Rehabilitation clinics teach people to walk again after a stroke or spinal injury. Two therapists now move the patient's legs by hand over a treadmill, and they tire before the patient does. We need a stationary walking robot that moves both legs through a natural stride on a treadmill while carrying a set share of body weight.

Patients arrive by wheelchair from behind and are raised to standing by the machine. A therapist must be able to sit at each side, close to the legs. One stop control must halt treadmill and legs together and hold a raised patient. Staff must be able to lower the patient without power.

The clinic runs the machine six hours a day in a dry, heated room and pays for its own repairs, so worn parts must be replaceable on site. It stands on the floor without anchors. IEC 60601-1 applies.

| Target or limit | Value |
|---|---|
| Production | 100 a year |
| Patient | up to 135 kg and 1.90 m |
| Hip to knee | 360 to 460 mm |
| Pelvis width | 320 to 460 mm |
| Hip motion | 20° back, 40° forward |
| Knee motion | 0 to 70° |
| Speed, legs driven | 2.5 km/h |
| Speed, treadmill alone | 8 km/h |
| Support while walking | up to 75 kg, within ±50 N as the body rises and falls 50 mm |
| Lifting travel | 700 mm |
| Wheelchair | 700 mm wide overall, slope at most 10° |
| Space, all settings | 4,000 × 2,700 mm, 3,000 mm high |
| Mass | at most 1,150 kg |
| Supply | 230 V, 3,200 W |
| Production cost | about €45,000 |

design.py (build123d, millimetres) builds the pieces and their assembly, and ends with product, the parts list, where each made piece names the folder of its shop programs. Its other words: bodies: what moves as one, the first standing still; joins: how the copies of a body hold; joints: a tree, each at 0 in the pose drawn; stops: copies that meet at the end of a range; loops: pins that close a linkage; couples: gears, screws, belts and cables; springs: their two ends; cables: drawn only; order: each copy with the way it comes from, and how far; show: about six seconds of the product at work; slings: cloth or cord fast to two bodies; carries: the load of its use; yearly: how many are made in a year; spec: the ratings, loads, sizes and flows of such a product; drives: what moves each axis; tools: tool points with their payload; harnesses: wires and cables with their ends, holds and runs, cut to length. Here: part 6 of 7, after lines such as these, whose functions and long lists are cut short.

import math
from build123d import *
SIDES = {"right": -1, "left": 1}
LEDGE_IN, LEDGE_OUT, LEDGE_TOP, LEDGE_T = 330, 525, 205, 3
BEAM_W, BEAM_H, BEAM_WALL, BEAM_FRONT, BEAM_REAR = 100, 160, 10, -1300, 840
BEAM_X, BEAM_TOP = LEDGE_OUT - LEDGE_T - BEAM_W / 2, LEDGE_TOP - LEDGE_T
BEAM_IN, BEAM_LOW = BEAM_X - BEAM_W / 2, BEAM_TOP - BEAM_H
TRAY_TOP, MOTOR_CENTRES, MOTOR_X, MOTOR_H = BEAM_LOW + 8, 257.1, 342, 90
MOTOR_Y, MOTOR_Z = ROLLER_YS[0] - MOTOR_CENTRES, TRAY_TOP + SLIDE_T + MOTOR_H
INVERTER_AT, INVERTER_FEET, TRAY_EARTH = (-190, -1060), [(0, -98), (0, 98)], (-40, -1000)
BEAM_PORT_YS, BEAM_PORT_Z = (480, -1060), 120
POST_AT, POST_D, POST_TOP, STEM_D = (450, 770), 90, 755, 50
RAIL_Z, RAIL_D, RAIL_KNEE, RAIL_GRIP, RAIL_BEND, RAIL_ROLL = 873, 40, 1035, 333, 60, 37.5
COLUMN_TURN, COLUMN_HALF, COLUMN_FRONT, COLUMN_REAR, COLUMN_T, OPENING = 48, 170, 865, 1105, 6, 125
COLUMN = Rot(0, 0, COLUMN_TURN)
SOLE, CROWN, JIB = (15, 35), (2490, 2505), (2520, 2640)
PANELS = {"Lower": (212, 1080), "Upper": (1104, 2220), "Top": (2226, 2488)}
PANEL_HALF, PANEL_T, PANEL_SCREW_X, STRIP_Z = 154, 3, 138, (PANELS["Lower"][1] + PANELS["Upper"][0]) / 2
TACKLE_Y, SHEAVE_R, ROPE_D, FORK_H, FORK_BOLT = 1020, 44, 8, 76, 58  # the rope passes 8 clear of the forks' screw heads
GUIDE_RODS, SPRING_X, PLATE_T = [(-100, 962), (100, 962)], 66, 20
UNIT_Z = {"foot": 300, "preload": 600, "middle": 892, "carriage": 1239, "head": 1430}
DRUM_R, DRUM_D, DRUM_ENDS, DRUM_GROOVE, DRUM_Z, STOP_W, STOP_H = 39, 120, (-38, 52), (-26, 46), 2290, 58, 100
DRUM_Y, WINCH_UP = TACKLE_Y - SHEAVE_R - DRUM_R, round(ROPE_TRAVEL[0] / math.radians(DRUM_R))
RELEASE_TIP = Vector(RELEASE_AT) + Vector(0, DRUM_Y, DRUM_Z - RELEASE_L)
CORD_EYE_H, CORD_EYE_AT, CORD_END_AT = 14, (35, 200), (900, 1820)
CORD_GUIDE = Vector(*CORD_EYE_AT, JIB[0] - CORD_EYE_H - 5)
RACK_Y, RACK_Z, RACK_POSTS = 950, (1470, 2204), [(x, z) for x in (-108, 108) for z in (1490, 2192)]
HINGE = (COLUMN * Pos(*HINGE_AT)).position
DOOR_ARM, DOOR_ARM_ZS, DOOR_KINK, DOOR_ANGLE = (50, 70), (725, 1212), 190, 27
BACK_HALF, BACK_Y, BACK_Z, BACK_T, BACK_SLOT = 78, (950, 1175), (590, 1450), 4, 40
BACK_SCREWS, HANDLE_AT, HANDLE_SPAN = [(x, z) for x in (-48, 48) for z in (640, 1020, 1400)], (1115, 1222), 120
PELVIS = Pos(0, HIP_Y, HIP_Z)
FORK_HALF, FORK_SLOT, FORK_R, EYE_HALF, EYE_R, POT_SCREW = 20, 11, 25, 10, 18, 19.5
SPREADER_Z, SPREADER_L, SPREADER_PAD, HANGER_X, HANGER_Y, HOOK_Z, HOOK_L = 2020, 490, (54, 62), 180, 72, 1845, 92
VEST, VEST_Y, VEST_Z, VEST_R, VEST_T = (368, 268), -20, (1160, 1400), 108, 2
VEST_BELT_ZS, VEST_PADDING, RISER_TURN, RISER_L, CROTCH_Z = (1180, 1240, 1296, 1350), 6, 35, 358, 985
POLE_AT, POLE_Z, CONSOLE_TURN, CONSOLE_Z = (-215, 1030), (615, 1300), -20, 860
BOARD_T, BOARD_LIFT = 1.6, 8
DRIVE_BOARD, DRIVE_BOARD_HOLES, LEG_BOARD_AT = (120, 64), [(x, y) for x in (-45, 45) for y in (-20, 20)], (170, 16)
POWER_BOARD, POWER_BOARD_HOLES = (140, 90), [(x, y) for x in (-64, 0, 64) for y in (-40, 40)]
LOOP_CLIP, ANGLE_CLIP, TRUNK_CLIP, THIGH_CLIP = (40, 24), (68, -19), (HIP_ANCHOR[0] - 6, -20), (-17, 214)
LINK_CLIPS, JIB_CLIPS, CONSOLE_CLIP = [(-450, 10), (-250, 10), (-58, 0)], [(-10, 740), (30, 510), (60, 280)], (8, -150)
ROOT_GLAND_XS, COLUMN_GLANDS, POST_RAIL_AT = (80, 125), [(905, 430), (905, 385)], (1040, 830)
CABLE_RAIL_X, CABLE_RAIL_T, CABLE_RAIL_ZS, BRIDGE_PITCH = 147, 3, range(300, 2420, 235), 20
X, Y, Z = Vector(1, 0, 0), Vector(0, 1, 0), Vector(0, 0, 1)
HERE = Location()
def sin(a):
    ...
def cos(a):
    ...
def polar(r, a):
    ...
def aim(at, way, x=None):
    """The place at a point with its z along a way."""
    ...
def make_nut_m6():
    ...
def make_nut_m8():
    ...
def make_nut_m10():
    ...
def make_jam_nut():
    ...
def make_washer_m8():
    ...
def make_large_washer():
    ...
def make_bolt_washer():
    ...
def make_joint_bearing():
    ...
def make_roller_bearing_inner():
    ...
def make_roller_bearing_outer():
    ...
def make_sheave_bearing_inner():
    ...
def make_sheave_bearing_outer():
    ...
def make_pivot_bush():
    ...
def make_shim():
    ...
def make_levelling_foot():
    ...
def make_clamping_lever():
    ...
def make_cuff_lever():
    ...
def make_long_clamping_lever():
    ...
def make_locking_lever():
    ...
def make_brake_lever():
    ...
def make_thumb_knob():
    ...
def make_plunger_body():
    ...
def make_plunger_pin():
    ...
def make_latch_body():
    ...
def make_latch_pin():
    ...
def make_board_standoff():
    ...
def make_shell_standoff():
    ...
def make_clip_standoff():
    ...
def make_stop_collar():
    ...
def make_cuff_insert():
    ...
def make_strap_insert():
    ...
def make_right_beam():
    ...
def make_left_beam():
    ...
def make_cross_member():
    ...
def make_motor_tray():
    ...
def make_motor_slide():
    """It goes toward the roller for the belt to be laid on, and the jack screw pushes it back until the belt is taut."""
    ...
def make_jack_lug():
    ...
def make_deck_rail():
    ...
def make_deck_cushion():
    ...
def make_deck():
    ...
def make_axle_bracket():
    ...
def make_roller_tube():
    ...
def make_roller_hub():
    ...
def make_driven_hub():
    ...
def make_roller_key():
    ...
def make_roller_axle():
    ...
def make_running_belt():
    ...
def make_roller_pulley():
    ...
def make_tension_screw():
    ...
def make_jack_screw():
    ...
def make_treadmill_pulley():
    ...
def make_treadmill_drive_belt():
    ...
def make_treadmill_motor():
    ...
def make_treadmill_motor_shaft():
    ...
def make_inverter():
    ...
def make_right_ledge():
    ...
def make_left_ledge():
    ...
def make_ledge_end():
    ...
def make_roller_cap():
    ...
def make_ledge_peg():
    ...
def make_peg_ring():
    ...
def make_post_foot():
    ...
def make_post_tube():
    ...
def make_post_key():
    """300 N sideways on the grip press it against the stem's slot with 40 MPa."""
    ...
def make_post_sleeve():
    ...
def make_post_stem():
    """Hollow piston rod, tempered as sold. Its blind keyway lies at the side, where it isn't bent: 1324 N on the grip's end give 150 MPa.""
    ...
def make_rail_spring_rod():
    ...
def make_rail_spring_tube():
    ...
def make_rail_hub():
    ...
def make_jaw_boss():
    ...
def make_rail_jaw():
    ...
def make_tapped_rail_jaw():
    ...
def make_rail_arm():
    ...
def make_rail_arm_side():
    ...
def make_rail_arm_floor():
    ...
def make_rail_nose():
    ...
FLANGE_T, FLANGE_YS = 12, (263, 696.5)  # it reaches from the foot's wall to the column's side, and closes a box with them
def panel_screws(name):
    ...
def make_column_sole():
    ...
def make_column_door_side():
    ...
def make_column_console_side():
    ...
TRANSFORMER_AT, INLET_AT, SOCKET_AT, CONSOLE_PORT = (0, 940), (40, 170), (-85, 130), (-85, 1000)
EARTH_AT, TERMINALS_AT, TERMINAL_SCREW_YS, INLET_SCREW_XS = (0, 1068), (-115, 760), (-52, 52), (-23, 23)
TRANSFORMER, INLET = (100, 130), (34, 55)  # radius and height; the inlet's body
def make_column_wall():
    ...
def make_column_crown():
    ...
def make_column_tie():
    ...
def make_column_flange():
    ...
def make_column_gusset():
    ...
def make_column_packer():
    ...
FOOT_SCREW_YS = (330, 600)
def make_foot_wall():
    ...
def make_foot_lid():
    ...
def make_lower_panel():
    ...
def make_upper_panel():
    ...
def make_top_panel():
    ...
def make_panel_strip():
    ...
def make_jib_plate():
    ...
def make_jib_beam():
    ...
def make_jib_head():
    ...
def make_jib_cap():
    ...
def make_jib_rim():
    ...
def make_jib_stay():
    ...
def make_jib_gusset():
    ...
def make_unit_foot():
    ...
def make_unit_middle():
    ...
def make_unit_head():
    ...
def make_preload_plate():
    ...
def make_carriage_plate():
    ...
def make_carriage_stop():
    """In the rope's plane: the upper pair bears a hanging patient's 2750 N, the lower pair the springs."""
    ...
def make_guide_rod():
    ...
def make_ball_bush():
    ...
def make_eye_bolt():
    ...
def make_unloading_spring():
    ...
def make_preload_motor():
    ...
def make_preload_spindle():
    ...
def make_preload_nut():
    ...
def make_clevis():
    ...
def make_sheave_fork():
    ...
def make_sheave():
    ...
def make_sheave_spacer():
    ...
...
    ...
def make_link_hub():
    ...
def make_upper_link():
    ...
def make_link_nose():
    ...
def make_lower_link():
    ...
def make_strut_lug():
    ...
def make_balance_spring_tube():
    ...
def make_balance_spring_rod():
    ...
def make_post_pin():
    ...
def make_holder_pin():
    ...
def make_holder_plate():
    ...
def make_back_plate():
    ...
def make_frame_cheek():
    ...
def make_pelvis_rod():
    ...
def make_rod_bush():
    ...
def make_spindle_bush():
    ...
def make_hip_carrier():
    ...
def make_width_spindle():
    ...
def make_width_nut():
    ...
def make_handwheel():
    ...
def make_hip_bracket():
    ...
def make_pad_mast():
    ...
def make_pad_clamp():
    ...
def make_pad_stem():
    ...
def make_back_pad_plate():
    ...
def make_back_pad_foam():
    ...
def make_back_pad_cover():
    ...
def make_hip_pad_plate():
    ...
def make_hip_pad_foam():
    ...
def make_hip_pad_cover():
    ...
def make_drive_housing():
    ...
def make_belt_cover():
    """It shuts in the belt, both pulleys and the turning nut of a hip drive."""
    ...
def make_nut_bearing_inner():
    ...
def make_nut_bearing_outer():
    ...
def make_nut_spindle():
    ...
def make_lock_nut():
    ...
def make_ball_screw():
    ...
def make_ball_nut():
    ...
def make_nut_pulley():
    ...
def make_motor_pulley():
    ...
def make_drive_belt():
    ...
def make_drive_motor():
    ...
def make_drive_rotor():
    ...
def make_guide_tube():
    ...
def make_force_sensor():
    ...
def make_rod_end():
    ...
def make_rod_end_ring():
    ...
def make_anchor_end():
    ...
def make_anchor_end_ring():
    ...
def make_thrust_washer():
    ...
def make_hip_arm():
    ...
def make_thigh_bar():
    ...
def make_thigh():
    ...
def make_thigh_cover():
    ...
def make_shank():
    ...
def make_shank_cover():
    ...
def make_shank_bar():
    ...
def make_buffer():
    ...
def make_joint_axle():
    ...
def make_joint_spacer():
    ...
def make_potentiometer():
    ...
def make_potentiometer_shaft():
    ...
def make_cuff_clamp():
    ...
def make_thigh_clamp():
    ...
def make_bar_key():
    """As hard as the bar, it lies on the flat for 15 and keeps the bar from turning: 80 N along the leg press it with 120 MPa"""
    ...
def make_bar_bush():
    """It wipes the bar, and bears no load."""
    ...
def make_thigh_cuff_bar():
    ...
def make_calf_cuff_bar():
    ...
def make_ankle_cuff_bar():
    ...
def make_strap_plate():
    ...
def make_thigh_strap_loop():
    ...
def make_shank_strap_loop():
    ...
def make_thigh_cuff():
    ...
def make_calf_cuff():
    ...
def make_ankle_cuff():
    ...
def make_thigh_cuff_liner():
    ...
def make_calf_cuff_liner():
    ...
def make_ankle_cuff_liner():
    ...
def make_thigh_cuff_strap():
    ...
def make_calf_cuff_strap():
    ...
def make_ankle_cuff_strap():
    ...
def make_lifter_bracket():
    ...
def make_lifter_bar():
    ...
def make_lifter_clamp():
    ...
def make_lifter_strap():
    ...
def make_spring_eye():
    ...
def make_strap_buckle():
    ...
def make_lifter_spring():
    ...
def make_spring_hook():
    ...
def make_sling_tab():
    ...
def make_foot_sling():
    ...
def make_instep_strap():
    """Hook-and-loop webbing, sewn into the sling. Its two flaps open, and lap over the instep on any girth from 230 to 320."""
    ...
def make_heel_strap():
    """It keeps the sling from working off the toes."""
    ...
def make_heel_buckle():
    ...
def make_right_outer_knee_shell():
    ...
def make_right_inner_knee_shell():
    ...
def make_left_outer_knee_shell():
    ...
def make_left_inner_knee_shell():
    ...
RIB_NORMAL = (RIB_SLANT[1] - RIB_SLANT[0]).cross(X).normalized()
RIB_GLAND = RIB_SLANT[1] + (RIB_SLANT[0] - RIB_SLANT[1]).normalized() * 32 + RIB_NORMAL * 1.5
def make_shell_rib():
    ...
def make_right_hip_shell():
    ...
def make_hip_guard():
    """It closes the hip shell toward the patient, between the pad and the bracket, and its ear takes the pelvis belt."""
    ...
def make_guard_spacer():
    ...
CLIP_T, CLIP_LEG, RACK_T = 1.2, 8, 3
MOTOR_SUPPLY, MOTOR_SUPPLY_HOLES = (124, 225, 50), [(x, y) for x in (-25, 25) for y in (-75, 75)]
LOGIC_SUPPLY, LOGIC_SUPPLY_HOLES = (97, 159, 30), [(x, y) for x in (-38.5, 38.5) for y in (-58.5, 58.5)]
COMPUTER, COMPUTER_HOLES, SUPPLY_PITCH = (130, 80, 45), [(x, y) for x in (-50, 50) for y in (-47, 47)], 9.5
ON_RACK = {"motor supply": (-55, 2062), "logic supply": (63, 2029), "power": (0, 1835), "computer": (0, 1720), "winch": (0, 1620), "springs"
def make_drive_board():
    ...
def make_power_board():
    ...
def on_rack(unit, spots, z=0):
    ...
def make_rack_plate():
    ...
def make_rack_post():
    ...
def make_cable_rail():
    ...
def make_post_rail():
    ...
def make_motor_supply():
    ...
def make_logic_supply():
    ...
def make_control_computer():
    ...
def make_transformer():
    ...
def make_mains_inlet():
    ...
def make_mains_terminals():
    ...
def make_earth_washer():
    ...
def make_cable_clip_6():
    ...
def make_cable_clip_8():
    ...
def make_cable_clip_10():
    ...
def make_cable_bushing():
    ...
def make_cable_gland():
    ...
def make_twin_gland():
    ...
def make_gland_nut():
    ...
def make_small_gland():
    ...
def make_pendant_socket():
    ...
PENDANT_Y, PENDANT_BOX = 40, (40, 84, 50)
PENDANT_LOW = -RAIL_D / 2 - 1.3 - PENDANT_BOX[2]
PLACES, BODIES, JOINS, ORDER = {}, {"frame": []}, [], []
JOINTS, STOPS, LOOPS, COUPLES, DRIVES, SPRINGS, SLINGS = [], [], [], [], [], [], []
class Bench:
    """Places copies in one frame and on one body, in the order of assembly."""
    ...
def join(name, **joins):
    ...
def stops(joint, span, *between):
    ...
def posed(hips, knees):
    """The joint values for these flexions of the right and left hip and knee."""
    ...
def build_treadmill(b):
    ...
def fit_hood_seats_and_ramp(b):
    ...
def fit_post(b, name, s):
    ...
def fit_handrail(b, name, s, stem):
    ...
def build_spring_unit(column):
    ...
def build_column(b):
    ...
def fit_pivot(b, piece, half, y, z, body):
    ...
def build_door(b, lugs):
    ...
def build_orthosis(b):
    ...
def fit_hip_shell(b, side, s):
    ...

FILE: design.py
def build_harness(b):
    h = b.aside(body="spreader")
    s0 = h.at(Pos(0, 0, SPREADER_Z))
    bar = s0.put("Spreader bar")
    s0.put("Spreader pad", out=X * 520, glue=bar)
    fit_pivot(s0.at(Rot(0, 0, 90)), "Rope pin", 20, 0, 0, "spreader")  # a worn rope comes off when the pin is drawn
    steel = {}
    for s in (-1, 1):
        top = h.at(Pos(s * HANGER_X, 0, HANGER_TOP))
        hooks = [Vector(s * HANGER_X, t * HANGER_Y, HOOK_Z) for t in (-1, 1)]
        rings = [h.put("Carabiner", aim(hook, Z, X * s), X * s * 80) for hook in hooks]
        top.step([top.copy("Hanger spacer", Pos(x, 0)) for x in HANGER_SCREW_XS], -Z * 20)
        strap = top.put("Hanger strap", out=[-Z * 6, X * s * 100])
        loops = [top.put("Hanger loop", Pos(0, t * HANGER_Y, HANGER_LOW) * Rot(0, 0, 90 - 90 * t), "threaded", sew=strap, linked=ring_name) for t, ring_name in zip((-1, 1), rings)]  # the carabiners clip into them
        top.put("Hanger clamp", Pos(0, 0, -2), -Z * 200)
        top.put("Hanger nut plate", Pos(0, 0, 11), X * s * 120)
        top.buttons(8, 30, [(x, 0, -2 - HANGER_CLAMP_T) for x in HANGER_SCREW_XS], Z)
        s0.put("Spreader cap", aim(X * (s * SPREADER_L / 2), X * s, Y), X * s * 30, glue=bar)
        h.put("Hanger tie", Pos(s * HANGER_X, 0, HOOK_Z + 38), X * s * 40, sew=loops)
        for t, ring_name in zip((-1, 1), rings):
            line = h.at(riser_place(s, t))
            slider, buckle = line.put("Riser slider", Pos(0, BUCKLE_Y, SLIDER_Z), -Y * 30), line.put("Riser buckle", Pos(0, BUCKLE_Y, 20 - RISER_L), -Y * 30)
            line.put("Riser loop", out="threaded", sew=line.put("Riser", out="threaded", linked=slider), linked=ring_name)
            line.put("Adjusting strap", out="threaded", tie=[slider, buckle])  # sewn round the buckle; the slider's bar jams its other end at the length set
            steel[s, t] = buckle
    waist, straps = h.at(Pos(0, VEST_Y)), []
    for side, s in SIDES.items():
        front = h.at(vest_corner(s, -1))
        buckle = front.put("Vest buckle", aim((0, LEG_BUCKLE_OUT - 1, LEG_BUCKLE_Z), -X, -Z), Y * 40)
        straps += [front.put("Vest strap", out="threaded", tie=[steel[s, -1], buckle]), h.put(f"{side.title()} leg strap", out="threaded", tie=[steel[s, 1], buckle])]
        for place in (vest_corner(s, 1), vest_corner(s, -1) * Pos(0, LEG_BUCKLE_OUT)):
            h.put("Leg pad", place, Z * 40, glue=straps[-1])
    vest = waist.put("Vest", out="wound", sew=straps)
    waist.put("Vest padding", out="wound", glue=vest)
    for z in VEST_BELT_ZS:
        buckle = waist.put("Vest buckle", Pos(VEST_BUCKLE_X, -(VEST[1] + VEST_T) / 2, z), -Y * 40)
        waist.put("Vest belt", Pos(0, 0, z), "threaded", sew=vest, tie=buckle)
    b.take("harness", h, -Y * 200)


def fit_pelvis_belt(b):
    buckles = []
    for k, (side, s) in enumerate(SIDES.items(), 1):
        ear, way = (Vector(s * v.X, v.Y, v.Z) for v in (BELT_EAR, BELT_WAY))
        line = b.at(aim(ear, Z * -s, way), f"{side} carrier")
        buckles.append(line.put("Vest buckle", Pos(HIP_BUCKLE, 1), [-Y * 5, Z * 60]))
        line.put("Pelvis tab", out="threaded", tie=[f"Hip guard-{k}", buckles[-1]])  # two sewn eyes
    SLINGS.append([b.put("Pelvis belt", Pos(0, 0, BELT_EAR.Z), "threaded", "right carrier", tie=buckles), "right carrier", "left carrier"])


def rope_path():
    """From the drum under the moving sheave, over the column's and the jib's, down to the spreader bar."""
    c, r = Bench(COLUMN), SHEAVE_R
    low, rear, front = UNIT_Z["carriage"] + PLATE_T + FORK_H, CROWN[0] - FORK_H, JIB[0] - FORK_H
    turns = [("frame", (DRUM_GROOVE[1] - 4.5 - 2.1 * k, DRUM_Y + DRUM_R * cos(180 - 90 * k), DRUM_Z + DRUM_R * sin(180 - 90 * k)), (0, sin(180 - 90 * k), -cos(180 - 90 * k))) for k in range(23)]  # three turns stay on when all is paid out
    return [[body, c.point(at), c.way(Vector(way))] for body, at, way in [
        *turns, ("carriage", (0, TACKLE_Y - r, low), -Z), ("carriage", (0, TACKLE_Y, low - r), Y),
        ("carriage", (0, TACKLE_Y + r, low), Z), ("frame", (0, TACKLE_Y + r, rear), Z), ("frame", (0, TACKLE_Y, rear + r), -Y),
        ("frame", (0, r, front + r), -Y), ("frame", (0, 0, front), -Z), ("spreader", (0, 0, SPREADER_Z + ROPE_EYE_TOP), -Z)]]


def release_cord():
    """From the brake's lever through an eye under the jib, and in a bight within reach to the column."""
    c, way, end = Bench(COLUMN), (CORD_GUIDE - RELEASE_TIP).normalized(), Vector(COLUMN_HALF + CORD_EYE_H, *CORD_END_AT)
    points = [("release lever", RELEASE_TIP, way), ("frame", CORD_GUIDE, way), ("frame", CORD_GUIDE + Vector(0, -7, -14), -Z),
              ("frame", Vector(130, 480, 2060), Vector(0.2, 0.65, -0.7)), ("frame", end, Y)]
    return {"d": 5, "finish": "#e9d9d4 fabric", "through": [[body, c.point(at), c.way(v.normalized())] for body, at, v in points]}


def build_console(b):
    pole = b.at(COLUMN * Pos(*POLE_AT))
    c = b.aside(Pos(pole.point(0, 0, CONSOLE_Z)) * Rot(0, 0, CONSOLE_TURN))
    c.put("Console arm")
    c.put("Console pole", Pos(0, 0, -CONSOLE_Z), Z * 300)
    c.put("Clamping lever", aim((-37.5, 0, -40), -X, -Z), -X * 30)
    desk = c.aside()
    desk.put("Console top", weld=desk.put("Console tray"))
    c.take("desk", desk, Z * 100)
    c.screws(5, 10, [(0, y, 3) for y in TRAY_SCREW_YS], -Z)
    screen = c.aside()
    screen.put("Screen stand")
    face = screen.at(SCREEN)
    panel, glass = face.unit({"Panel computer": "frame", "Touch glass": "frame"}, HERE, Z * 40)
    join(glass, glue=panel)  # as sold
    face.screws(4, 10, [(x, y, -3) for x, y in VESA], Z)
    c.take("screen", screen, Z * 100)
    c.buttons(6, 10, [(x, y, TRAY_H + 3) for x, y in STAND_SCREWS], -Z)
    pole.take("console", c, -X * 100)
    pole.screws(10, 30, [(0, 0, POLE_Z[0] - 12)], Z)
    pole.screws(10, 30, [(0, 0, POLE_Z[1] + 12)], -Z)
    return c, face, panel


def close_column(b):
    column, door = b.at(COLUMN), b.at(body="door")
    door.put("Post cover", Pos(0, BACK_Y[1]), Y * 30)
    door.buttons(4, 8, [(x, BACK_Y[1] + 2, z) for x, z in BACK_SCREWS], -Y)
    column.put("Foot lid", out=Z * 40)
    b.buttons(5, 10, [(-LEDGE_OUT - FLANGE_T / 2, y, LEDGE_TOP) for y in FOOT_SCREW_YS], -Z)
    column.put("Panel strip", Pos(0, COLUMN_FRONT, STRIP_Z), -Y * 25)
    column.buttons(5, 10, [(s * PANEL_SCREW_X, COLUMN_FRONT - PANEL_T, STRIP_Z) for s in (-1, 1)], Y)
    for name in PANELS:
        column.put(f"{name} panel", Pos(0, COLUMN_FRONT), -Y * 25)
        column.buttons(5, 10, [(x, COLUMN_FRONT - PANEL_T, z) for x, z in panel_screws(name)], Y)


def build():
    b = Bench(steps=ORDER)
    build_treadmill(b)
    lugs, support = build_column(b)
    power = wire_column(b, support, build_console(b))
    stems = {side: fit_post(b, side, s) for side, s in SIDES.items()}
    link_clips = build_door(b, lugs)
    wire_trunks(b, build_orthosis(b), link_clips, power)
    close_column(b)
    build_harness(b)
    for side, s in SIDES.items():
        fit_hip_shell(b, side, s)
        fit_handrail(b, side, s, stems[side])
    fit_pelvis_belt(b)
    fit_pendant(b)
    fit_hood_seats_and_ramp(b)


# ---------------------------------------------------------------- wiring
HARNESSES = []


def harness(name, after, runs, cables=(), wires=(), **places):
    """The places are the ends and the holds; a hold has a direction `along`."""
    HARNESSES.append({"name": name, "after": after, "ends": {k: v for k, v in places.items() if "along" not in v},
                      "holds": {k: v for k, v in places.items() if "along" in v}, "runs": runs, "wires": list(wires), "cables": list(cables)})


def latest(piece):
    return f"{piece}-{len(PLACES[piece])}"


def plug(board, ref, **more):
    return {"board": board, "ref": ref, "keyed": "numbered sleeves", **more}


def cable(kind, d, start, end, nets, colours, amps, first=1):
    amps = amps if isinstance(amps, list) else [amps] * len(nets)
    return {"kind": kind, "d": d, "from": start, "to": end, "cores": [[net, str(k), str(k), colour, a] for k, (net, colour, a) in enumerate(zip(nets, colours.split(", "), amps), first)]}


def motor_cable(channel, amps=3.2):
    return cable("2x0.75 grey robot cable", 5, "drive", "motor", [f"M{channel}1", f"M{channel}2"], "red, black", amps)


def force_cable(channel, kind="4x0.14 screened grey robot cable", d=4.4):
    return cable(kind, d, "bridge", "force", ["+3V3", f"F{channel}P", f"F{channel}N", "GND"], "red, green, white, black", 0.01)


def angle_cable(channel, track, start="input", end="angle"):
    return cable("3x0.14 grey robot cable", 3.5, start, end, ["+3V3", f"A{channel}{track}", "GND"], "brown, black, blue", 0.01, 3 * track - 2)


def limit_cable():
    """The winch's upper and lower limit switch: each changes its input over from 3.3 V to ground at its end of the rope's travel."""
    pins = (("+3V3", 1, "brown"), ("AA1", 2, "white"), ("GND", 3, "blue"), ("AA2", 5, "black"))
    return {"kind": "4x0.14 grey cable", "d": 4, "from": "ends", "to": "limits", "cores": [[net, str(pin), str(k), colour, 0.01] for k, (net, pin, colour) in enumerate(pins, 1)]}


def trunk_cable(outlet, bus):
    """From an outlet of the power board to a drive board."""
    return cable("2x1.5 hybrid robot cable with two logic cores and a twisted pair for CAN", 8, "outlet", "inlet", [f"+48V_{outlet}>+48V", "GND", "+24V", "GND", f"CAN{bus}H>CANH", f"CAN{bus}L>CANL"],
                 "red, black, orange 0.5 mm2, blue 0.5 mm2, white 0.25 mm2, brown 0.25 mm2", [6.4, 6.4, 0.1, 0.1, 0.03, 0.03])


def mains_cable(kind, d, start, end, amps):
    return cable(kind, d, start, end, ["L2", "N2", "PE"], "brown, blue, green-yellow", [amps, amps, 0])

def fit_board(b, piece, spots):
    """A board on standoffs over the bench's floor."""
    b.step([b.copy("Board standoff", Pos(x, y)) for x, y in spots], Z * 20)
    board = b.put(piece, Pos(0, 0, BOARD_LIFT), Z * 30)
    b.screws(3, 6, [(x, y, BOARD_LIFT + BOARD_T) for x, y in spots], -Z)
    return board


def wire_leg(side, s, a, t, hip, knee, hip_pot, knee_pot):
    """The board lies on the hip arm: channel A and the trunk at its rear end, channel B and both angles at its front end."""
    face, out, name = s * FORK_HALF, X * s, side.title()
    board = fit_board(a.at(aim((face, *LEG_BOARD_AT), out, -Y)), "Drive board", DRIVE_BOARD_HOLES)
    a.put("Clip standoff", aim((face, *LOOP_CLIP), out), out * 20)
    front, rear = a.clip(10, (face + s * 15, *LOOP_CLIP), out, Vector(0, *polar(1, 290))), a.clip(6, (face, *ANGLE_CLIP), out, Vector(0, *polar(1, -10)))
    gland, scoop = t.gland(RIB_GLAND, RIB_NORMAL, "Twin gland"), t.clip(6, (face, *THIGH_CLIP), out, -Z)
    t.put("Gland nut", aim(RIB_GLAND - RIB_NORMAL * 3, -RIB_NORMAL, X), [-RIB_NORMAL * 6, out * 50])
    after, (upper, lower) = latest("Button screw M4x10"), [("J6", "A"), ("J7", "B")][::-s]

    def pot_end(b, pot, angle):
        return b.end(pot, "lead", (face + s * 9, *polar(11, angle)), (0, *polar(1, angle)))

    harness(f"{name} hip motor", after, [["drive", 205, a.point(s * 42, 280, -15), a.point(s * 25, 243, -85), "motor"]],
            wires=[[f"MA{k}", f"drive.{k}", f"motor.{k}", f"AWG18 {colour} silicone", 3.2] for k, colour in ((1, "red"), (2, "black"))], drive=plug(board, "J2", out=Y), motor=hip["motor_end"])
    harness(f"{name} hip force", after, [["bridge", 100 + 20 * s, a.point(s * 36, 268, -15), "force"]], [force_cable("A", "4x0.08 screened grey cable", 2.6)], bridge=plug(board, "J3"), force=hip["force_end"])
    harness(f"{name} hip angle", after, [["input", 120, a.point(s * 29, 42, 38), "angle"]], [angle_cable(upper[1], k) for k in (1, 2)], input=plug(board, upper[0]), angle=pot_end(a, hip_pot, 55))
    harness(f"{name} knee drive", after, [["drive", 75, "clip", 365, a.point(s * 36, -85, -14), t.point(s * 15, -165, 320), "gland", 23, "fork", 61, "motor"], ["bridge", 68, "clip"], ["fork", 51, "force"]],
            [motor_cable("B"), force_cable("B")], drive=plug(board, "J4", out=-Y, fitted_in_place=True), bridge=plug(board, "J5", fitted_in_place=True), clip=front, gland=gland,
            fork={"at": t.point(RIB_GLAND - RIB_NORMAL * 11), "along": t.way(RIB_NORMAL)}, motor=knee["motor_end"], force=knee["force_end"])
    harness(f"{name} knee angle", after, [["input", 38, "hip", 350, t.point(s * 27, 95, 250), t.point(s * 25, 30, 203), "thigh", 230, t.point(s * 30, -50, 170), t.point(s * 32, -35, 80), "angle"]],
            [angle_cable(lower[1], k) for k in (1, 2)], input=plug(board, lower[0]), hip=rear, thigh=scoop, angle=pot_end(t, knee_pot, 125))
    return board


def lane(column, side, y, d, first, last, prefix="t"):
    """Ties on the cable rails of one side of the column. It gives the holds, and the run along them."""
    levels = range(first, last + 1) if last >= first else range(first, last - 1, -1)
    x = side * (CABLE_RAIL_X - (CABLE_RAIL_T + d) / 2)
    ties = {f"{prefix}{k}": {"tie": f"Cable rail-{k + 1 + len(CABLE_RAIL_ZS) * (side > 0)}", "at": column.point(x, y, CABLE_RAIL_ZS[k]), "along": Z} for k in levels}
    return ties, [item for name in ties for item in (CABLE_RAIL_ZS.step + 1, name)][1:]


def fit_rack(column):
    r = column.aside(aim((0, RACK_Y, 0), -Y, X))
    seats = {unit: r.at(Pos(at)) for unit, at in ON_RACK.items()}
    r.put("Rack plate")
    for unit, spots, m, length in (("motor supply", MOTOR_SUPPLY_HOLES, 4, 6), ("logic supply", LOGIC_SUPPLY_HOLES, 3, 5)):
        seats[unit].put(unit.capitalize())
        r.screws(m, length, on_rack(unit, spots, -RACK_T), Z)
    seats["computer"].put("Control computer")
    r.screws(3, 6, on_rack("computer", COMPUTER_HOLES, 2), -Z)
    boards = {unit: fit_board(seats[unit].at(Rot(0, 0, 180)), "Drive board", DRIVE_BOARD_HOLES) for unit in ("winch", "springs")}
    boards["power"] = fit_board(seats["power"], "Power board", POWER_BOARD_HOLES)
    column.take("rack", r, -Y * 200)
    column.screws(6, 12, [(x, RACK_Y, z) for x, z in RACK_POSTS], Y)
    return seats, boards


def wire_mains(b, c, seats, power):
    core, block, inlet = c.at(Pos(*TRANSFORMER_AT, SOLE[1])), c.at(Pos(*TERMINALS_AT, SOLE[1])), c.at(aim((INLET_AT[0], COLUMN_REAR, INLET_AT[1]), Y, -X))
    inlet.put("Mains inlet", out=Z * 40)
    inlet.screws(3, 8, [(x, 0, 3) for x in INLET_SCREW_XS], -Z)
    block.put("Mains terminals", out=Z * 200)
    block.screws(5, 12, [(0, y, 3) for y in TERMINAL_SCREW_YS], -Z)
    c.put("Earth washer", Pos(*EARTH_AT, SOLE[1]), [Z * 250, -Y * 260])
    earthed, = c.screws(5, 10, [(*EARTH_AT, SOLE[1] + 1)], -Z, then=[Z * 250, -Y * 260])
    core.put("Transformer", out=[Z * 9, Y * 35, Z * 246, -Y * 300])
    after, = core.screws(8, 80, [(0, 0, 65)], -Z, then=[Z * 150, -Y * 150])
    tray = b.put("Earth washer", Pos(*TRAY_EARTH, TRAY_TOP))
    bonded, = b.screws(5, 10, [(*TRAY_EARTH, TRAY_TOP + 1)], -Z)
    inverter, motor = b.at(Pos(*INVERTER_AT, TRAY_TOP)), b.at(Pos(MOTOR_X, MOTOR_Y, MOTOR_Z))

    def entry(y):
        return block.end("Mains terminals-1", "spring", (0, y, 24), Z, X, pitch=9)

    def terminals(unit, size, x):
        return seats[unit].end(f"{unit.capitalize()}-1", "screw", (x, -size[1] / 2, 14), -Y, X, pitch=SUPPLY_PITCH)

    harness("Primary", after, [["inlet", 160, "coil"]], [cable("2x2.5 cable", 7.8, "inlet", "coil", ["L", "N"], "brown, blue", 14.1)],
            inlet=inlet.end("Mains inlet-1", "spade 4.8", (0, 12, -24), -Z, X, pitch=12), coil=core.end("Transformer-1", "lead", (55, 0, TRANSFORMER[1]), Z))
    harness("Earth", earthed, [["inlet", 150, c.point(45, 1058, 110), "stud", 550, c.point(105, 1020, 42), c.point(122, 900, 42), c.point(70, 845, 42), c.point(-20, 826, 42), c.point(-70, 822, 75), "block"]],
            wires=[["PE", "inlet.1", "stud.1", "2.5 mm2 green-yellow"], ["PE", "stud.1", "block.3", "2.5 mm2 green-yellow"]],
            inlet=inlet.end("Mains inlet-1", "spade 4.8", (0, -14, -24), -Z), stud=c.end("Earth washer-1", "ring M5", (*EARTH_AT, SOLE[1] + 1), X, Z), block=entry(33))
    harness("Secondary", after, [["coil", 185, c.point(-95, 810, 135), "block"]], [cable("2x2.5 cable", 7.8, "coil", "block", ["L2", "N2"], "brown, blue", 14.1)],
            coil=core.end("Transformer-1", "lead", (*polar(TRANSFORMER[0], 240), 75), (*polar(1, 240), 0)), block=entry(-11))
    harness("Inverter supply", after, [["block", 2015, *through_beam(b, -4), "inverter"]], [mains_cable("3x1.5 cable", 7.1, "block", "inverter", 8.7)],
            block=entry(-33), inverter=inverter.end("Inverter-1", "ferrule", (-55, -30, 66), -X, Y, pitch=7.5))
    harness("Treadmill motor", after, [["inverter", 325, "motor"]], [cable("4x1 screened motor cable", 7.5, "inverter", "motor", ["U", "V", "W", "PE"], "brown, black, grey, green-yellow", [6, 6, 6, 0])],
            inverter=inverter.end("Inverter-1", "ferrule", (55, -55, 66), X, Y, pitch=7.5), motor=motor.end("Treadmill motor-1", "lead", (-165, -105, 10), -X))
    harness("Treadmill earth", bonded, [["inverter", 115, "stud"]], wires=[["PE", "inverter.1", "stud.1", "2.5 mm2 green-yellow"]],
            inverter=inverter.end("Inverter-1", "ferrule", (55, 60, 50), X), stud=b.end(tray, "ring M5", (*TRAY_EARTH, TRAY_TOP + 1), -X, Z))
    ties, run = lane(c, -1, 1070, 7.1, 0, 6)
    harness("Rack supply", after, [["block", 475, c.point(-112, 860, 160), c.point(-143, 1030, 190), *run, 326, c.point(-130, 935, 1850), "motors", 190, c.point(-40, 905, 1910), "logic"]],
            [mains_cable("3x1.5 cable", 7.1, "block", "motors", 5.4)], [[net, f"motors.{k}", f"logic.{k}", f"1.5 mm2 {colour}", 0.8] for k, (net, colour) in enumerate((("L2", "brown"), ("N2", "blue"), ("PE", "green-yellow")), 1)],
            block=entry(11), motors=terminals("motor supply", MOTOR_SUPPLY, -3 * SUPPLY_PITCH), logic=terminals("logic supply", LOGIC_SUPPLY, -2 * SUPPLY_PITCH), **ties)
    harness("Low voltage", after, [["motors", 80, "board"], ["logic", 95, "board"]],
            wires=[["+48V_IN", "motors.1", "board.4", "4 mm2 red", 20], ["GND", "motors.2", "board.3", "4 mm2 black", 20], ["+24V_IN", "logic.1", "board.2", "1 mm2 orange", 3], ["GND", "logic.2", "board.1", "1 mm2 blue", 3]],
            motors=terminals("motor supply", MOTOR_SUPPLY, 3.5 * SUPPLY_PITCH), logic=terminals("logic supply", LOGIC_SUPPLY, 1.5 * SUPPLY_PITCH), board={"board": power, "ref": "J1"})
    return inverter


def through_beam(b, dz):
    """From the column's foot along the inside of the right beam to the hood."""
    (rear, front), z = BEAM_PORT_YS, BEAM_PORT_Z + dz
    floor = [(dz - BEAM_X, y, BEAM_LOW + BEAM_WALL + 8) for y in (rear - 300, rear - 450, (rear + front) / 2, front + 450, front + 300)]
    return [b.point(x, y, h) for x, y, h in ((-LEDGE_OUT - 30, rear, z), (-LEDGE_OUT + 12, rear, z), (-BEAM_X, rear - 70, z - 20), *floor,
                                             (-BEAM_X, front + 70, z - 20), (-BEAM_IN - 6, front, z), (30 - BEAM_IN, front, z))]


def wire_trunks(b, legs, link_clips, power):
    """Each leg's trunk goes down the column, in a loop to the door, inside its lower arm and post, and along the lower link."""
    c, door, hinge = b.at(COLUMN), b.at(body="door"), b.at(Pos(HINGE) * Pos(0, 0, DOOR_ARM_ZS[0]), "door")
    for k, (side, s) in enumerate(SIDES.items()):
        arm, board = legs[side]
        holds = dict(zip(("front", "middle", "rear"), link_clips[s]), wall=c.gland((COLUMN_HALF, *COLUMN_GLANDS[k]), X), root=hinge.gland((ROOT_GLAND_XS[k], 0, -DOOR_ARM[1] / 2), -Z),
                     post={"tie": "Post rail-1", "at": door.point(s * 30, POST_RAIL_AT[0] - CABLE_RAIL_T / 2 - 4, POST_RAIL_AT[1]), "along": Z}, hip=arm.clip(8, (s * FORK_HALF, *TRUNK_CLIP), X * s, Y))
        ties, run = lane(c, 1, 890 + 20 * k, 8, 6, 1)
        inside = [hinge.point(DOOR_KINK, s * 8, 5), door.point(-BACK_HALF - 40, DOOR_MOUTH_Y - 18 + s * 6, DOOR_ARM_ZS[0]), door.point(-BACK_HALF, DOOR_MOUTH_Y + s * 4.5, DOOR_ARM_ZS[0])]
        loop = [(PELVIS * Pos(s * 130, 370, -175)).position, arm.point(-s * 45, 281, -78)]
        harness(f"{side.title()} trunk", latest("Button screw M4x10"),
                [["outlet", 195 - 25 * k, *run, 130 + 50 * k, "wall", 340 + 50 * k, "root", 660, *inside, "post", 295, "rear", 193, "middle", 203, "front", 525, *loop, "hip", 68, "inlet"]],
                [trunk_cable(k + 1, 1)], outlet=plug(power, f"J{k + 2}", fitted_in_place=True), inlet=plug(board, "J1"), **ties, **holds)


def wire_column(b, support, console):
    """The cables along the column's sides are tied before the rack and the spring unit hide them. It gives the power board."""
    c = b.at(COLUMN)
    socket, (desk, screen, panel) = c.at(PENDANT_SOCKET), console
    socket.put("Pendant socket", out=Z * 30)
    port, clip = c.gland((CONSOLE_PORT[0], COLUMN_REAR, CONSOLE_PORT[1]), Y, "Small gland"), desk.clip(6, (*CONSOLE_CLIP, 0), Z, -X)
    jib = {f"j{k}": c.clip(8, (x, y, JIB[0]), -Z, -X) for k, (x, y) in enumerate(JIB_CLIPS)}
    bare, (seats, boards) = latest("Button screw M4x10"), fit_rack(c)
    power, winch, springs = (boards[unit] for unit in ("power", "winch", "springs"))
    inverter = wire_mains(b, c, seats, power)
    after, computer = latest("Screw M8x80"), seats["computer"]
    ties, run = lane(c, -1, 890, 12.7, 6, 8)
    top, _ = lane(c, -1, 930, 7.9, 9, 9)
    harness("Winch and jib", bare, [["drive", 160, "t6"], {"via": run, "cover": "braid"}, ["t8", 310, c.point(-100, 920, 2360), "motor"], ["bridge", 145, "t6"], ["input", 135, "t6"],
                                    ["relays", 175, "t7"], ["t8", 345, c.point(-112, 905, 2390), "brake"], ["ends", 175, "t6"], ["t8", 280, c.point(-90, 930, 2335), "limits"],
                                    ["t8", 250, "t9", 320, c.point(-85, 925, 2468), c.point(-24, 863, 2472), "j0", 245, "j1", 240, "j2", 290, c.point(95, 110, 2470), "force"], ["j2", 376, c.point(100, 0, 2503), "angle"]],
            [motor_cable("B", 6), force_cable("B"), angle_cable("B", 1), cable("2x0.34 grey cable", 4, "relays", "brake", ["BRAKE", "GND"], "brown, blue", 0.42), limit_cable()],
            ends=plug(winch, "J6", after=after), limits=support["limits_end"],
            relays=plug(power, "J9", after=after), brake=support["brake_end"], drive=plug(winch, "J4", out=c.way(-X), after=after), bridge=plug(winch, "J5", after=after), input=plug(winch, "J7", after=after),
            motor=support["winch_end"], force=support["pin_end"], angle=support["limit"], **ties, **top, **jib)
    for name, outlet, y, length in (("winch", 4, 928, 255), ("springs", 3, 940, 345)):
        harness(f"{name.title()} board supply", after, [["outlet", length, c.point(130, y, 1720), "inlet"]], [trunk_cable(outlet, 2)], outlet=plug(power, f"J{outlet + 1}"), inlet=plug(boards[name], "J1"))
    ties, run = lane(c, -1, 970, 10, 6, 0)
    harness("Stop circuit", after, [["stop", 190, *run, 260, c.point(-115, 1010, 160), "socket"], ["belt", 175, "t6"], ["t0", 2245, c.point(-128, 880, 175), *through_beam(b, 4), "inverter"]],
            [cable("4x0.25 cable", 4.8, "stop", "socket", ["+24V_STOP", "STOP1", "+24V_STOP", "STOP2"], "brown, white, blue, black", 0.05),
             cable("5x0.25 twisted pair cable", 5.2, "belt", "inverter", ["STO1", "STO2", "GND", "RSA", "RSB"], "white, black, blue, green, yellow", 0.03)],
            stop=plug(power, "J6"), belt=plug(power, "J7"), socket=socket.end("Pendant socket-1", "solder", (0, 0, -15), -Z, X, pitch=2.5), inverter=inverter.end("Inverter-1", "ferrule", (-55, 30, 74), -X, Y, pitch=3.5), **ties)
    nets = ["+24V", "GND", "RUN", "CAN1H", "CAN1L", "CAN2H", "CAN2L", "RSA", "RSB", "MID_SENSE", "RAIL_SENSE", "HOIST"]
    harness("Computer", after, [{"via": ["board", 105, "computer"], "cover": "twisted"}],
            wires=[[net, f"board.{k}", f"computer.{k}", f"AWG22 {colour}", 2 if k < 3 else 0.05] for k, (net, colour) in enumerate(zip(nets, "orange blue violet white brown grey black green yellow pink red turquoise".split()), 1)],
            board=plug(power, "J8"), computer=computer.end("Control computer-1", "JST XH 12", (-COMPUTER[0] / 2, 18, 15), -X, Y))
    ties, run = lane(c, -1, 1050, 6, 5, 4)
    harness("Console", after, [["computer", 283, c.point(-130, 945, 1640), *run, 295, c.point(-125, 1050, 1060), "port", 465, c.point(-190, 1190, 950), desk.point(-50, -40, 30), "clip", 360, desk.point(35, -220, 90), "panel"]],
            [{"kind": "Cat6", "d": 6, "from": "computer", "to": "panel", "amps": 0.5}], computer=computer.end("Control computer-1", "RJ45", (-COMPUTER[0] / 2, -20, 15), -X, Y, fitted_in_place=True),
            panel=screen.end(panel, "RJ45", (100, 110, 0), -Z, X), port=port, clip=clip, **ties)

    unit = build_spring_unit(c)
    after, (ties, run), (lower, down) = latest("Screw M8x20"), lane(c, -1, 910, 11, 5, 3), lane(c, -1, 910, 3.5, 2, 1)
    harness("Spring unit", after, [["drive", 125, "t5"], ["bridge", 130, "t5"], ["length", 115, "t5"], ["travel", 145, "t5"], {"via": run, "cover": "braid"}, ["t3", 220, c.point(-70, 915, 955), "motor"],
                                   ["t3", 270, c.point(-70, 905, 945), c.point(5, 950, 955), "force"], ["t3", 195, c.point(-90, 900, 900), "pulley"], ["t3", 240, *down, 300, c.point(-90, 900, 330), "plate"]],
            [motor_cable("B"), force_cable("B"), angle_cable("A", 1, "length", "plate"), angle_cable("B", 1, "travel", "pulley")], drive=plug(springs, "J4", out=c.way(-X)), bridge=plug(springs, "J5"),
            length=plug(springs, "J6"), travel=plug(springs, "J7"), motor=unit["motor_end"], force=unit["force_end"], plate=unit["sonars"][0], pulley=unit["sonars"][1], **ties, **lower)
    ties, run = lane(c, 1, 930, 5, 5, 1)
    harness("Preload motor", after, [["drive", 125, *run, 315, c.point(110, 895, 320), "motor"]], [motor_cable("A", 2.8)], drive=plug(springs, "J2", out=c.way(X)), motor=unit["preload_end"], **ties)
    return power


PENDANT_SOCKET, PENDANT_AT = aim((SOCKET_AT[0], COLUMN_REAR, SOCKET_AT[1]), Y, X), Pos(-POST_AT[0], PENDANT_Y, RAIL_Z)


def fit_pendant(b):
    hook = b.at(PENDANT_AT, "right rail arm")
    clip = hook.put("Pendant clip", out=-Z * 50, clamp="Handrail-1")
    case, button = hook.unit({"Pendant": hook.body, "Stop button": "stop button"}, HERE, -Z * 50)
    join(case, glue=clip)
    hook.joint("stop button", "slide", hook.body, "stop button", (0, -15, PENDANT_LOW), Z, (0, 4), holds_by=[case, button])
    stops("stop button", (0, 4), case, button)
    b.at(COLUMN * PENDANT_SOCKET).put("Pendant plug", Pos(0, 0, 4), Z * 30)


def pendant_cords():
    """The pendant's own coiled lead, which hangs to the floor and goes round the column's foot, and its neck cord."""
    hook, column, socket, rail = Bench(PENDANT_AT), Bench(COLUMN), Bench(COLUMN * PENDANT_SOCKET), "right rail arm"
    middle = Edge.make_spline([hook.point(-14, 62, -110), Vector(-500, 110, 480), Vector(-542, 125, 210), Vector(-548, 165, 45), Vector(-580, 240, 14), column.point(-200, 800, 14)])
    coil, turns = [], 110
    for k in range(4 * turns + 1):
        along = (k / 4 / turns) ** 0.85
        way = middle % along
        side = way.cross(X).normalized().rotate(Axis((0, 0, 0), way), 90 * k)
        coil.append(["frame", middle @ along + side * 8, (way.cross(side) + way * 0.2).normalized()])
    lead = [[rail, hook.point(0, PENDANT_BOX[1] / 2, -50), Y], *coil, ["frame", column.point(-205, 1120, 3), column.way(Y)], ["frame", column.point(-120, 1215, 70), column.way(X + Z).normalized()], ["frame", socket.point(0, 0, 44), socket.way(-Z)]]
    neck = [[rail, hook.point(at), way] for at, way in (((4, -42, -40), -Y), ((0, -75, -170), -Z), ((-5, -105, -305), -Y), ((-8, -100, -170), Z), ((-4, -42, -34), Y))]
    return [{"d": 4, "finish": "black rubber", "through": lead}, {"d": 3, "finish": "black fabric", "through": neck}]


def copies(name, piece):
    return [place * piece for place in PLACES[name]]


def parents_first(joints):
    done, out = {"frame"}, []
    while len(out) < len(joints):
        out += [j for j in joints if j["on"] in done and j["moves"] not in done]
        done |= {j["moves"] for j in out}
    return out


# One stride: hip and knee flexion of a leg at each eighth of the cycle, from heel strike
STRIDE = [(26, 6), (20, 17), (6, 10), (-8, 8), (-18, 18), (-6, 48), (18, 64), (30, 36)]


def walk():
    show = [{"move": {"winch": -40, "preload": -120, "lift": 3}, "seconds": 1}]
    for k in range(17):
        right, left, bob = STRIDE[k % 8], STRIDE[(k + 4) % 8], -cos(90 * k)
        moves = {**posed(*zip(right, left)), "front roller": 190 * (k + 1), "lift": 3 + 1.5 * bob, "unloading": -7 * bob}
        show.append({"move": moves, "seconds": 0.33, "steady": True})
    return show


build()

if __name__ == "__main__":
    assembly = Compound(children=[
        *copies("Right beam", make_right_beam()),  # Right beam
        *copies("Cross member", make_cross_member()),  # Cross member
        *copies("Left beam", make_left_beam()),  # Left beam
        *copies("Motor tray", make_motor_tray()),  # Motor tray
        *copies("Jack lug", make_jack_lug()),  # Jack lug
        *copies("Deck rail", make_deck_rail()),  # Deck rail
        *copies("Axle bracket", make_axle_bracket()),  # Axle bracket
        *copies("Cable bushing", make_cable_bushing()),  # Cable bushing
        *copies("Levelling foot", make_levelling_foot()),  # Levelling foot
        *copies("Motor slide", make_motor_slide()),  # Motor slide
        *copies("Treadmill motor", make_treadmill_motor()),  # Treadmill motor
        *copies("Treadmill motor shaft", make_treadmill_motor_shaft()),  # Treadmill motor shaft
        *copies("Washer M8", make_washer_m8()),  # Washer M8
        *copies("Nut M8", make_nut_m8()),  # Nut M8
        *copies("Treadmill pulley", make_treadmill_pulley()),  # Treadmill pulley
        *copies("Nut M10", make_nut_m10()),  # Nut M10
        *copies("Jack screw", make_jack_screw()),  # Jack screw
        *copies("Roller tube", make_roller_tube()),  # Roller tube
        *copies("Roller hub", make_roller_hub()),  # Roller hub
        *copies("Driven hub", make_driven_hub()),  # Driven hub
        *copies("Roller axle", make_roller_axle()),  # Roller axle
        *copies("Roller bearing inner", make_roller_bearing_inner()),  # Roller bearing inner
        *copies("Roller bearing outer", make_roller_bearing_outer()),  # Roller bearing outer
        *copies("Roller key", make_roller_key()),  # Roller key
        *copies("Roller pulley", make_roller_pulley()),  # Roller pulley
        *copies("Tension screw", make_tension_screw()),  # Tension screw
        *copies("Deck cushion", make_deck_cushion()),  # Deck cushion
        *copies("Deck", make_deck()),  # Deck
        *copies("Running belt", make_running_belt()),  # Running belt
        *copies("Treadmill drive belt", make_treadmill_drive_belt()),  # Treadmill drive belt
        *copies("Inverter", make_inverter()),  # Inverter
        *copies("Right ledge", make_right_ledge()),  # Right ledge
        *copies("Ledge end", make_ledge_end()),  # Ledge end
        *copies("Roller cap", make_roller_cap()),  # Roller cap
        *copies("Peg ring", make_peg_ring()),  # Peg ring
        *copies("Ledge peg", make_ledge_peg()),  # Ledge peg
        *copies("Left ledge", make_left_ledge()),  # Left ledge
        *copies("Column sole", make_column_sole()),  # Column sole
        *copies("Column wall", make_column_wall()),  # Column wall
        *copies("Column console side", make_column_console_side()),  # Column console side
        *copies("Column door side", make_column_door_side()),  # Column door side
        *copies("Cable rail", make_cable_rail()),  # Cable rail
        *copies("Carriage stop", make_carriage_stop()),  # Carriage stop
        *copies("Rack post", make_rack_post()),  # Rack post
        *copies("Column crown", make_column_crown()),  # Column crown
        *copies("Column tie", make_column_tie()),  # Column tie
        *copies("Foot wall", make_foot_wall()),  # Foot wall
        *copies("Column flange", make_column_flange()),  # Column flange
        *copies("Column gusset", make_column_gusset()),  # Column gusset
        *copies("Lower hinge lug", make_lower_hinge_lug()),  # Lower hinge lug
        *copies("Upper hinge lug", make_upper_hinge_lug()),  # Upper hinge lug
        *copies("Lock arm", make_lock_arm()),  # Lock arm
        *copies("Pole lug", make_pole_lug()),  # Pole lug
        *copies("Column packer", make_column_packer()),  # Column packer
        *copies("Jib plate", make_jib_plate()),  # Jib plate
        *copies("Jib beam", make_jib_beam()),  # Jib beam
        *copies("Jib head", make_jib_head()),  # Jib head
        *copies("Jib cap", make_jib_cap()),  # Jib cap
        *copies("Jib gusset", make_jib_gusset()),  # Jib gusset
        *copies("Jib rim", make_jib_rim()),  # Jib rim
        *copies("Jib stay", make_jib_stay()),  # Jib stay
        *copies("Bolt washer", make_bolt_washer()),  # Bolt washer
        *copies("Sheave fork", make_sheave_fork()),  # Sheave fork
        *copies("Sheave", make_sheave()),  # Sheave
        *copies("Sheave bearing inner", make_sheave_bearing_inner()),  # Sheave bearing inner
        *copies("Sheave bearing outer", make_sheave_bearing_outer()),  # Sheave bearing outer
        *copies("Sheave spacer", make_sheave_spacer()),  # Sheave spacer
        *copies("Sheave axle", make_sheave_axle()),  # Sheave axle
        *copies("Load pin", make_load_pin()),  # Load pin
        *copies("Switch bracket", make_switch_bracket()),  # Switch bracket
        *copies("Distance sensor", make_distance_sensor()),  # Distance sensor
        *copies("Cord eye", make_cord_eye()),  # Cord eye
        *copies("Winch motor", make_winch_motor()),  # Winch motor
        *copies("Winch shaft", make_winch_shaft()),  # Winch shaft
        *copies("Release lever", make_release_lever()),  # Release lever
        *copies("Drum", make_drum()),  # Drum
        *copies("Drum washer", make_drum_washer()),  # Drum washer
        *copies("Console arm", make_console_arm()),  # Console arm
        *copies("Console pole", make_console_pole()),  # Console pole
        *copies("Clamping lever", make_clamping_lever()),  # Clamping lever
        *copies("Console tray", make_console_tray()),  # Console tray
        *copies("Console top", make_console_top()),  # Console top
        *copies("Screen stand", make_screen_stand()),  # Screen stand
        *copies("Panel computer", make_panel_computer()),  # Panel computer
        *copies("Touch glass", make_touch_glass()),  # Touch glass
        *copies("Pendant socket", make_pendant_socket()),  # Pendant socket
        *copies("Small gland", make_small_gland()),  # Small gland
        *copies("Cable clip 6", make_cable_clip_6()),  # Cable clip 6
        *copies("Cable clip 8", make_cable_clip_8()),  # Cable clip 8
        *copies("Rack plate", make_rack_plate()),  # Rack plate
        *copies("Motor supply", make_motor_supply()),  # Motor supply
        *copies("Logic supply", make_logic_supply()),  # Logic supply
        *copies("Control computer", make_control_computer()),  # Control computer
        *copies("Board standoff", make_board_standoff()),  # Board standoff
        *copies("Drive board", make_drive_board()),  # Drive board
        *copies("Power board", make_power_board()),  # Power board
        *copies("Mains inlet", make_mains_inlet()),  # Mains inlet
        *copies("Mains terminals", make_mains_terminals()),  # Mains terminals
        *copies("Earth washer", make_earth_washer()),  # Earth washer
        *copies("Transformer", make_transformer()),  # Transformer
        *copies("Unit foot", make_unit_foot()),  # Unit foot
        *copies("Preload motor", make_preload_motor()),  # Preload motor
        *copies("Preload spindle", make_preload_spindle()),  # Preload spindle
        *copies("Guide rod", make_guide_rod()),  # Guide rod
        *copies("Stop collar", make_stop_collar()),  # Stop collar
        *copies("Preload plate", make_preload_plate()),  # Preload plate
        *copies("Ball bush", make_ball_bush()),  # Ball bush
        *copies("Eye bolt", make_eye_bolt()),  # Eye bolt
        *copies("Preload nut", make_preload_nut()),  # Preload nut
        *copies("Unit middle", make_unit_middle()),  # Unit middle
        *copies("Clevis", make_clevis()),  # Clevis
        *copies("Unloading spring", make_unloading_spring()),  # Unloading spring
        *copies("Carriage plate", make_carriage_plate()),  # Carriage plate
        *copies("Drive housing", make_drive_housing()),  # Drive housing
        *copies("Nut bearing outer", make_nut_bearing_outer()),  # Nut bearing outer
        *copies("Nut bearing inner", make_nut_bearing_inner()),  # Nut bearing inner
        *copies("Nut spindle", make_nut_spindle()),  # Nut spindle
        *copies("Lock nut", make_lock_nut()),  # Lock nut
        *copies("Drive motor", make_drive_motor()),  # Drive motor
        *copies("Drive rotor", make_drive_rotor()),  # Drive rotor
        *copies("Motor pulley", make_motor_pulley()),  # Motor pulley
        *copies("Nut pulley", make_nut_pulley()),  # Nut pulley
        *copies("Drive belt", make_drive_belt()),  # Drive belt
        *copies("Ball nut", make_ball_nut()),  # Ball nut
        *copies("Ball screw", make_ball_screw()),  # Ball screw
        *copies("Guide tube", make_guide_tube()),  # Guide tube
        *copies("Force sensor", make_force_sensor()),  # Force sensor
        *copies("Jam nut", make_jam_nut()),  # Jam nut
        *copies("Anchor end", make_anchor_end()),  # Anchor end
        *copies("Anchor end ring", make_anchor_end_ring()),  # Anchor end ring
        *copies("Thrust washer", make_thrust_washer()),  # Thrust washer
        *copies("Rod end", make_rod_end()),  # Rod end
        *copies("Rod end ring", make_rod_end_ring()),  # Rod end ring
        *copies("Unit head", make_unit_head()),  # Unit head
        *copies("Post foot", make_post_foot()),  # Post foot
        *copies("Post tube", make_post_tube()),  # Post tube
        *copies("Rail spring rod", make_rail_spring_rod()),  # Rail spring rod
        *copies("Rail spring tube", make_rail_spring_tube()),  # Rail spring tube
        *copies("Post sleeve", make_post_sleeve()),  # Post sleeve
        *copies("Post stem", make_post_stem()),  # Post stem
        *copies("Post key", make_post_key()),  # Post key
        *copies("Right post half", make_right_post_half()),  # Right post half
        *copies("Pivot boss", make_pivot_boss()),  # Pivot boss
        *copies("Brake boss", make_brake_boss()),  # Brake boss
        *copies("Left post half", make_left_post_half()),  # Left post half
        *copies("Post rail", make_post_rail()),  # Post rail
        *copies("Post lid", make_post_lid()),  # Post lid
        *copies("Strut lug", make_strut_lug()),  # Strut lug
        *copies("Post floor", make_post_floor()),  # Post floor
        *copies("Door arm", make_door_arm()),  # Door arm
        *copies("Door root", make_door_root()),  # Door root
        *copies("Lock socket", make_lock_socket()),  # Lock socket
        *copies("Door stile", make_door_stile()),  # Door stile
        *copies("Stile foot", make_stile_foot()),  # Stile foot
        *copies("Latch disc", make_latch_disc()),  # Latch disc
        *copies("Pivot bush", make_pivot_bush()),  # Pivot bush
        *copies("Shim", make_shim()),  # Shim
        *copies("Latch body", make_latch_body()),  # Latch body
        *copies("Latch pin", make_latch_pin()),  # Latch pin
        *copies("Lock screw", make_lock_screw()),  # Lock screw
        *copies("Lower link", make_lower_link()),  # Lower link
        *copies("Link hub", make_link_hub()),  # Link hub
        *copies("Post pin", make_post_pin()),  # Post pin
        *copies("Large washer", make_large_washer()),  # Large washer
        *copies("Upper link", make_upper_link()),  # Upper link
        *copies("Link nose", make_link_nose()),  # Link nose
        *copies("Brake sector", make_brake_sector()),  # Brake sector
        *copies("Balance spring tube", make_balance_spring_tube()),  # Balance spring tube
        *copies("Balance spring rod", make_balance_spring_rod()),  # Balance spring rod
        *copies("Door handle", make_door_handle()),  # Door handle
        *copies("Nut M6", make_nut_m6()),  # Nut M6
        *copies("Brake lever", make_brake_lever()),  # Brake lever
        *copies("Back plate", make_back_plate()),  # Back plate
        *copies("Pad mast", make_pad_mast()),  # Pad mast
        *copies("Holder plate", make_holder_plate()),  # Holder plate
        *copies("Width spindle", make_width_spindle()),  # Width spindle
        *copies("Width nut", make_width_nut()),  # Width nut
        *copies("Hip carrier", make_hip_carrier()),  # Hip carrier
        *copies("Hip bracket", make_hip_bracket()),  # Hip bracket
        *copies("Rod bush", make_rod_bush()),  # Rod bush
        *copies("Pelvis rod", make_pelvis_rod()),  # Pelvis rod
        *copies("Frame cheek", make_frame_cheek()),  # Frame cheek
        *copies("Spindle bush", make_spindle_bush()),  # Spindle bush
        *copies("Handwheel", make_handwheel()),  # Handwheel
        *copies("Pad clamp", make_pad_clamp()),  # Pad clamp
        *copies("Long clamping lever", make_long_clamping_lever()),  # Long clamping lever
        *copies("Pad stem", make_pad_stem()),  # Pad stem
        *copies("Thumb knob", make_thumb_knob()),  # Thumb knob
        *copies("Back pad plate", make_back_pad_plate()),  # Back pad plate
        *copies("Back pad foam", make_back_pad_foam()),  # Back pad foam
        *copies("Back pad cover", make_back_pad_cover()),  # Back pad cover
        *copies("Hip arm", make_hip_arm()),  # Hip arm
        *copies("Belt cover", make_belt_cover()),  # Belt cover
        *copies("Thigh bar", make_thigh_bar()),  # Thigh bar
        *copies("Joint spacer", make_joint_spacer()),  # Joint spacer
        *copies("Joint axle", make_joint_axle()),  # Joint axle
        *copies("Joint bearing", make_joint_bearing()),  # Joint bearing
        *copies("Potentiometer", make_potentiometer()),  # Potentiometer
        *copies("Potentiometer shaft", make_potentiometer_shaft()),  # Potentiometer shaft
        *copies("Thigh", make_thigh()),  # Thigh
        *copies("Thigh cover", make_thigh_cover()),  # Thigh cover
        *copies("Plunger body", make_plunger_body()),  # Plunger body
        *copies("Plunger pin", make_plunger_pin()),  # Plunger pin
        *copies("Shank", make_shank()),  # Shank
        *copies("Shell rib", make_shell_rib()),  # Shell rib

        *copies("Shank bar", make_shank_bar()),  # Shank bar
        *copies("Shank cover", make_shank_cover()),  # Shank cover
        *copies("Buffer", make_buffer()),  # Buffer
        *copies("Lifter bracket", make_lifter_bracket()),  # Lifter bracket
        *copies("Lifter bar", make_lifter_bar()),  # Lifter bar
        *copies("Lifter clamp", make_lifter_clamp()),  # Lifter clamp
        *copies("Lifter spring", make_lifter_spring()),  # Lifter spring
        *copies("Spring eye", make_spring_eye()),  # Spring eye
        *copies("Spring hook", make_spring_hook()),  # Spring hook
        *copies("Sling tab", make_sling_tab()),  # Sling tab
        *copies("Strap buckle", make_strap_buckle()),  # Strap buckle
        *copies("Lifter strap", make_lifter_strap()),  # Lifter strap
        *copies("Foot sling", make_foot_sling()),  # Foot sling
        *copies("Instep strap", make_instep_strap()),  # Instep strap
        *copies("Heel buckle", make_heel_buckle()),  # Heel buckle
        *copies("Heel strap", make_heel_strap()),  # Heel strap
        *copies("Cuff clamp", make_cuff_clamp()),  # Cuff clamp
        *copies("Bar bush", make_bar_bush()),  # Bar bush
        *copies("Calf cuff bar", make_calf_cuff_bar()),  # Calf cuff bar
        *copies("Bar key", make_bar_key()),  # Bar key
        *copies("Cuff lever", make_cuff_lever()),  # Cuff lever
        *copies("Calf cuff", make_calf_cuff()),  # Calf cuff
        *copies("Cuff insert", make_cuff_insert()),  # Cuff insert
        *copies("Strap insert", make_strap_insert()),  # Strap insert
        *copies("Calf cuff liner", make_calf_cuff_liner()),  # Calf cuff liner
        *copies("Shank strap loop", make_shank_strap_loop()),  # Shank strap loop
        *copies("Calf cuff strap", make_calf_cuff_strap()),  # Calf cuff strap
        *copies("Strap plate", make_strap_plate()),  # Strap plate
        *copies("Ankle cuff bar", make_ankle_cuff_bar()),  # Ankle cuff bar
        *copies("Ankle cuff", make_ankle_cuff()),  # Ankle cuff
        *copies("Ankle cuff liner", make_ankle_cuff_liner()),  # Ankle cuff liner
        *copies("Ankle cuff strap", make_ankle_cuff_strap()),  # Ankle cuff strap
        *copies("Thigh clamp", make_thigh_clamp()),  # Thigh clamp
        *copies("Thigh cuff bar", make_thigh_cuff_bar()),  # Thigh cuff bar
        *copies("Hip pad plate", make_hip_pad_plate()),  # Hip pad plate
        *copies("Hip pad foam", make_hip_pad_foam()),  # Hip pad foam
        *copies("Hip pad cover", make_hip_pad_cover()),  # Hip pad cover
        *copies("Guard spacer", make_guard_spacer()),  # Guard spacer
        *copies("Hip guard", make_hip_guard()),  # Hip guard
        *copies("Clip standoff", make_clip_standoff()),  # Clip standoff
        *copies("Cable clip 10", make_cable_clip_10()),  # Cable clip 10
        *copies("Twin gland", make_twin_gland()),  # Twin gland
        *copies("Gland nut", make_gland_nut()),  # Gland nut
        *copies("Right inner knee shell", make_right_inner_knee_shell()),  # Right inner knee shell
        *copies("Right outer knee shell", make_right_outer_knee_shell()),  # Right outer knee shell
        *copies("Thigh cuff", make_thigh_cuff()),  # Thigh cuff
        *copies("Thigh cuff liner", make_thigh_cuff_liner()),  # Thigh cuff liner
        *copies("Thigh strap loop", make_thigh_strap_loop()),  # Thigh strap loop
        *copies("Thigh cuff strap", make_thigh_cuff_strap()),  # Thigh cuff strap
        *copies("Left inner knee shell", make_left_inner_knee_shell()),  # Left inner knee shell
        *copies("Left outer knee shell", make_left_outer_knee_shell()),  # Left outer knee shell
        *copies("Holder pin", make_holder_pin()),  # Holder pin
        *copies("Cable gland", make_cable_gland()),  # Cable gland
        *copies("Post cover", make_post_cover()),  # Post cover
        *copies("Foot lid", make_foot_lid()),  # Foot lid
        *copies("Panel strip", make_panel_strip()),  # Panel strip
        *copies("Lower panel", make_lower_panel()),  # Lower panel
        *copies("Upper panel", make_upper_panel()),  # Upper panel
        *copies("Top panel", make_top_panel()),  # Top panel
        *copies("Spreader bar", make_spreader_bar()),  # Spreader bar
        *copies("Spreader pad", make_spreader_pad()),  # Spreader pad
        *copies("Rope pin", make_rope_pin()),  # Rope pin
        *copies("Carabiner", make_carabiner()),  # Carabiner
        *copies("Hanger spacer", make_hanger_spacer()),  # Hanger spacer
        *copies("Hanger strap", make_hanger_strap()),  # Hanger strap
        *copies("Hanger loop", make_hanger_loop()),  # Hanger loop
        *copies("Hanger clamp", make_hanger_clamp()),  # Hanger clamp
        *copies("Hanger nut plate", make_hanger_nut_plate()),  # Hanger nut plate
        *copies("Spreader cap", make_spreader_cap()),  # Spreader cap
        *copies("Hanger tie", make_hanger_tie()),  # Hanger tie
        *copies("Riser slider", make_riser_slider()),  # Riser slider
        *copies("Riser buckle", make_riser_buckle()),  # Riser buckle
        *copies("Riser", make_riser()),  # Riser
        *copies("Riser loop", make_riser_loop()),  # Riser loop
        *copies("Adjusting strap", make_adjusting_strap()),  # Adjusting strap
        *copies("Vest buckle", make_vest_buckle()),  # Vest buckle
        *copies("Vest strap", make_vest_strap()),  # Vest strap
        *copies("Right leg strap", make_right_leg_strap()),  # Right leg strap
        *copies("Leg pad", make_leg_pad()),  # Leg pad
        *copies("Left leg strap", make_left_leg_strap()),  # Left leg strap
        *copies("Vest", make_vest()),  # Vest
        *copies("Vest padding", make_vest_padding()),  # Vest padding
        *copies("Vest belt", make_vest_belt()),  # Vest belt
        *copies("Shell standoff", make_shell_standoff()),  # Shell standoff
        *copies("Right hip shell", make_right_hip_shell()),  # Right hip shell
        *copies("Rail hub", make_rail_hub()),  # Rail hub
        *copies("Jaw boss", make_jaw_boss()),  # Jaw boss
        *copies("Rail arm", make_rail_arm()),  # Rail arm
        *copies("Rail arm side", make_rail_arm_side()),  # Rail arm side
        *copies("Rail nose", make_rail_nose()),  # Rail nose
        *copies("Rail arm floor", make_rail_arm_floor()),  # Rail arm floor
        *copies("Tapped rail jaw", make_tapped_rail_jaw()),  # Tapped rail jaw
        *copies("Rail jaw", make_rail_jaw()),  # Rail jaw
        *copies("Locking lever", make_locking_lever()),  # Locking lever
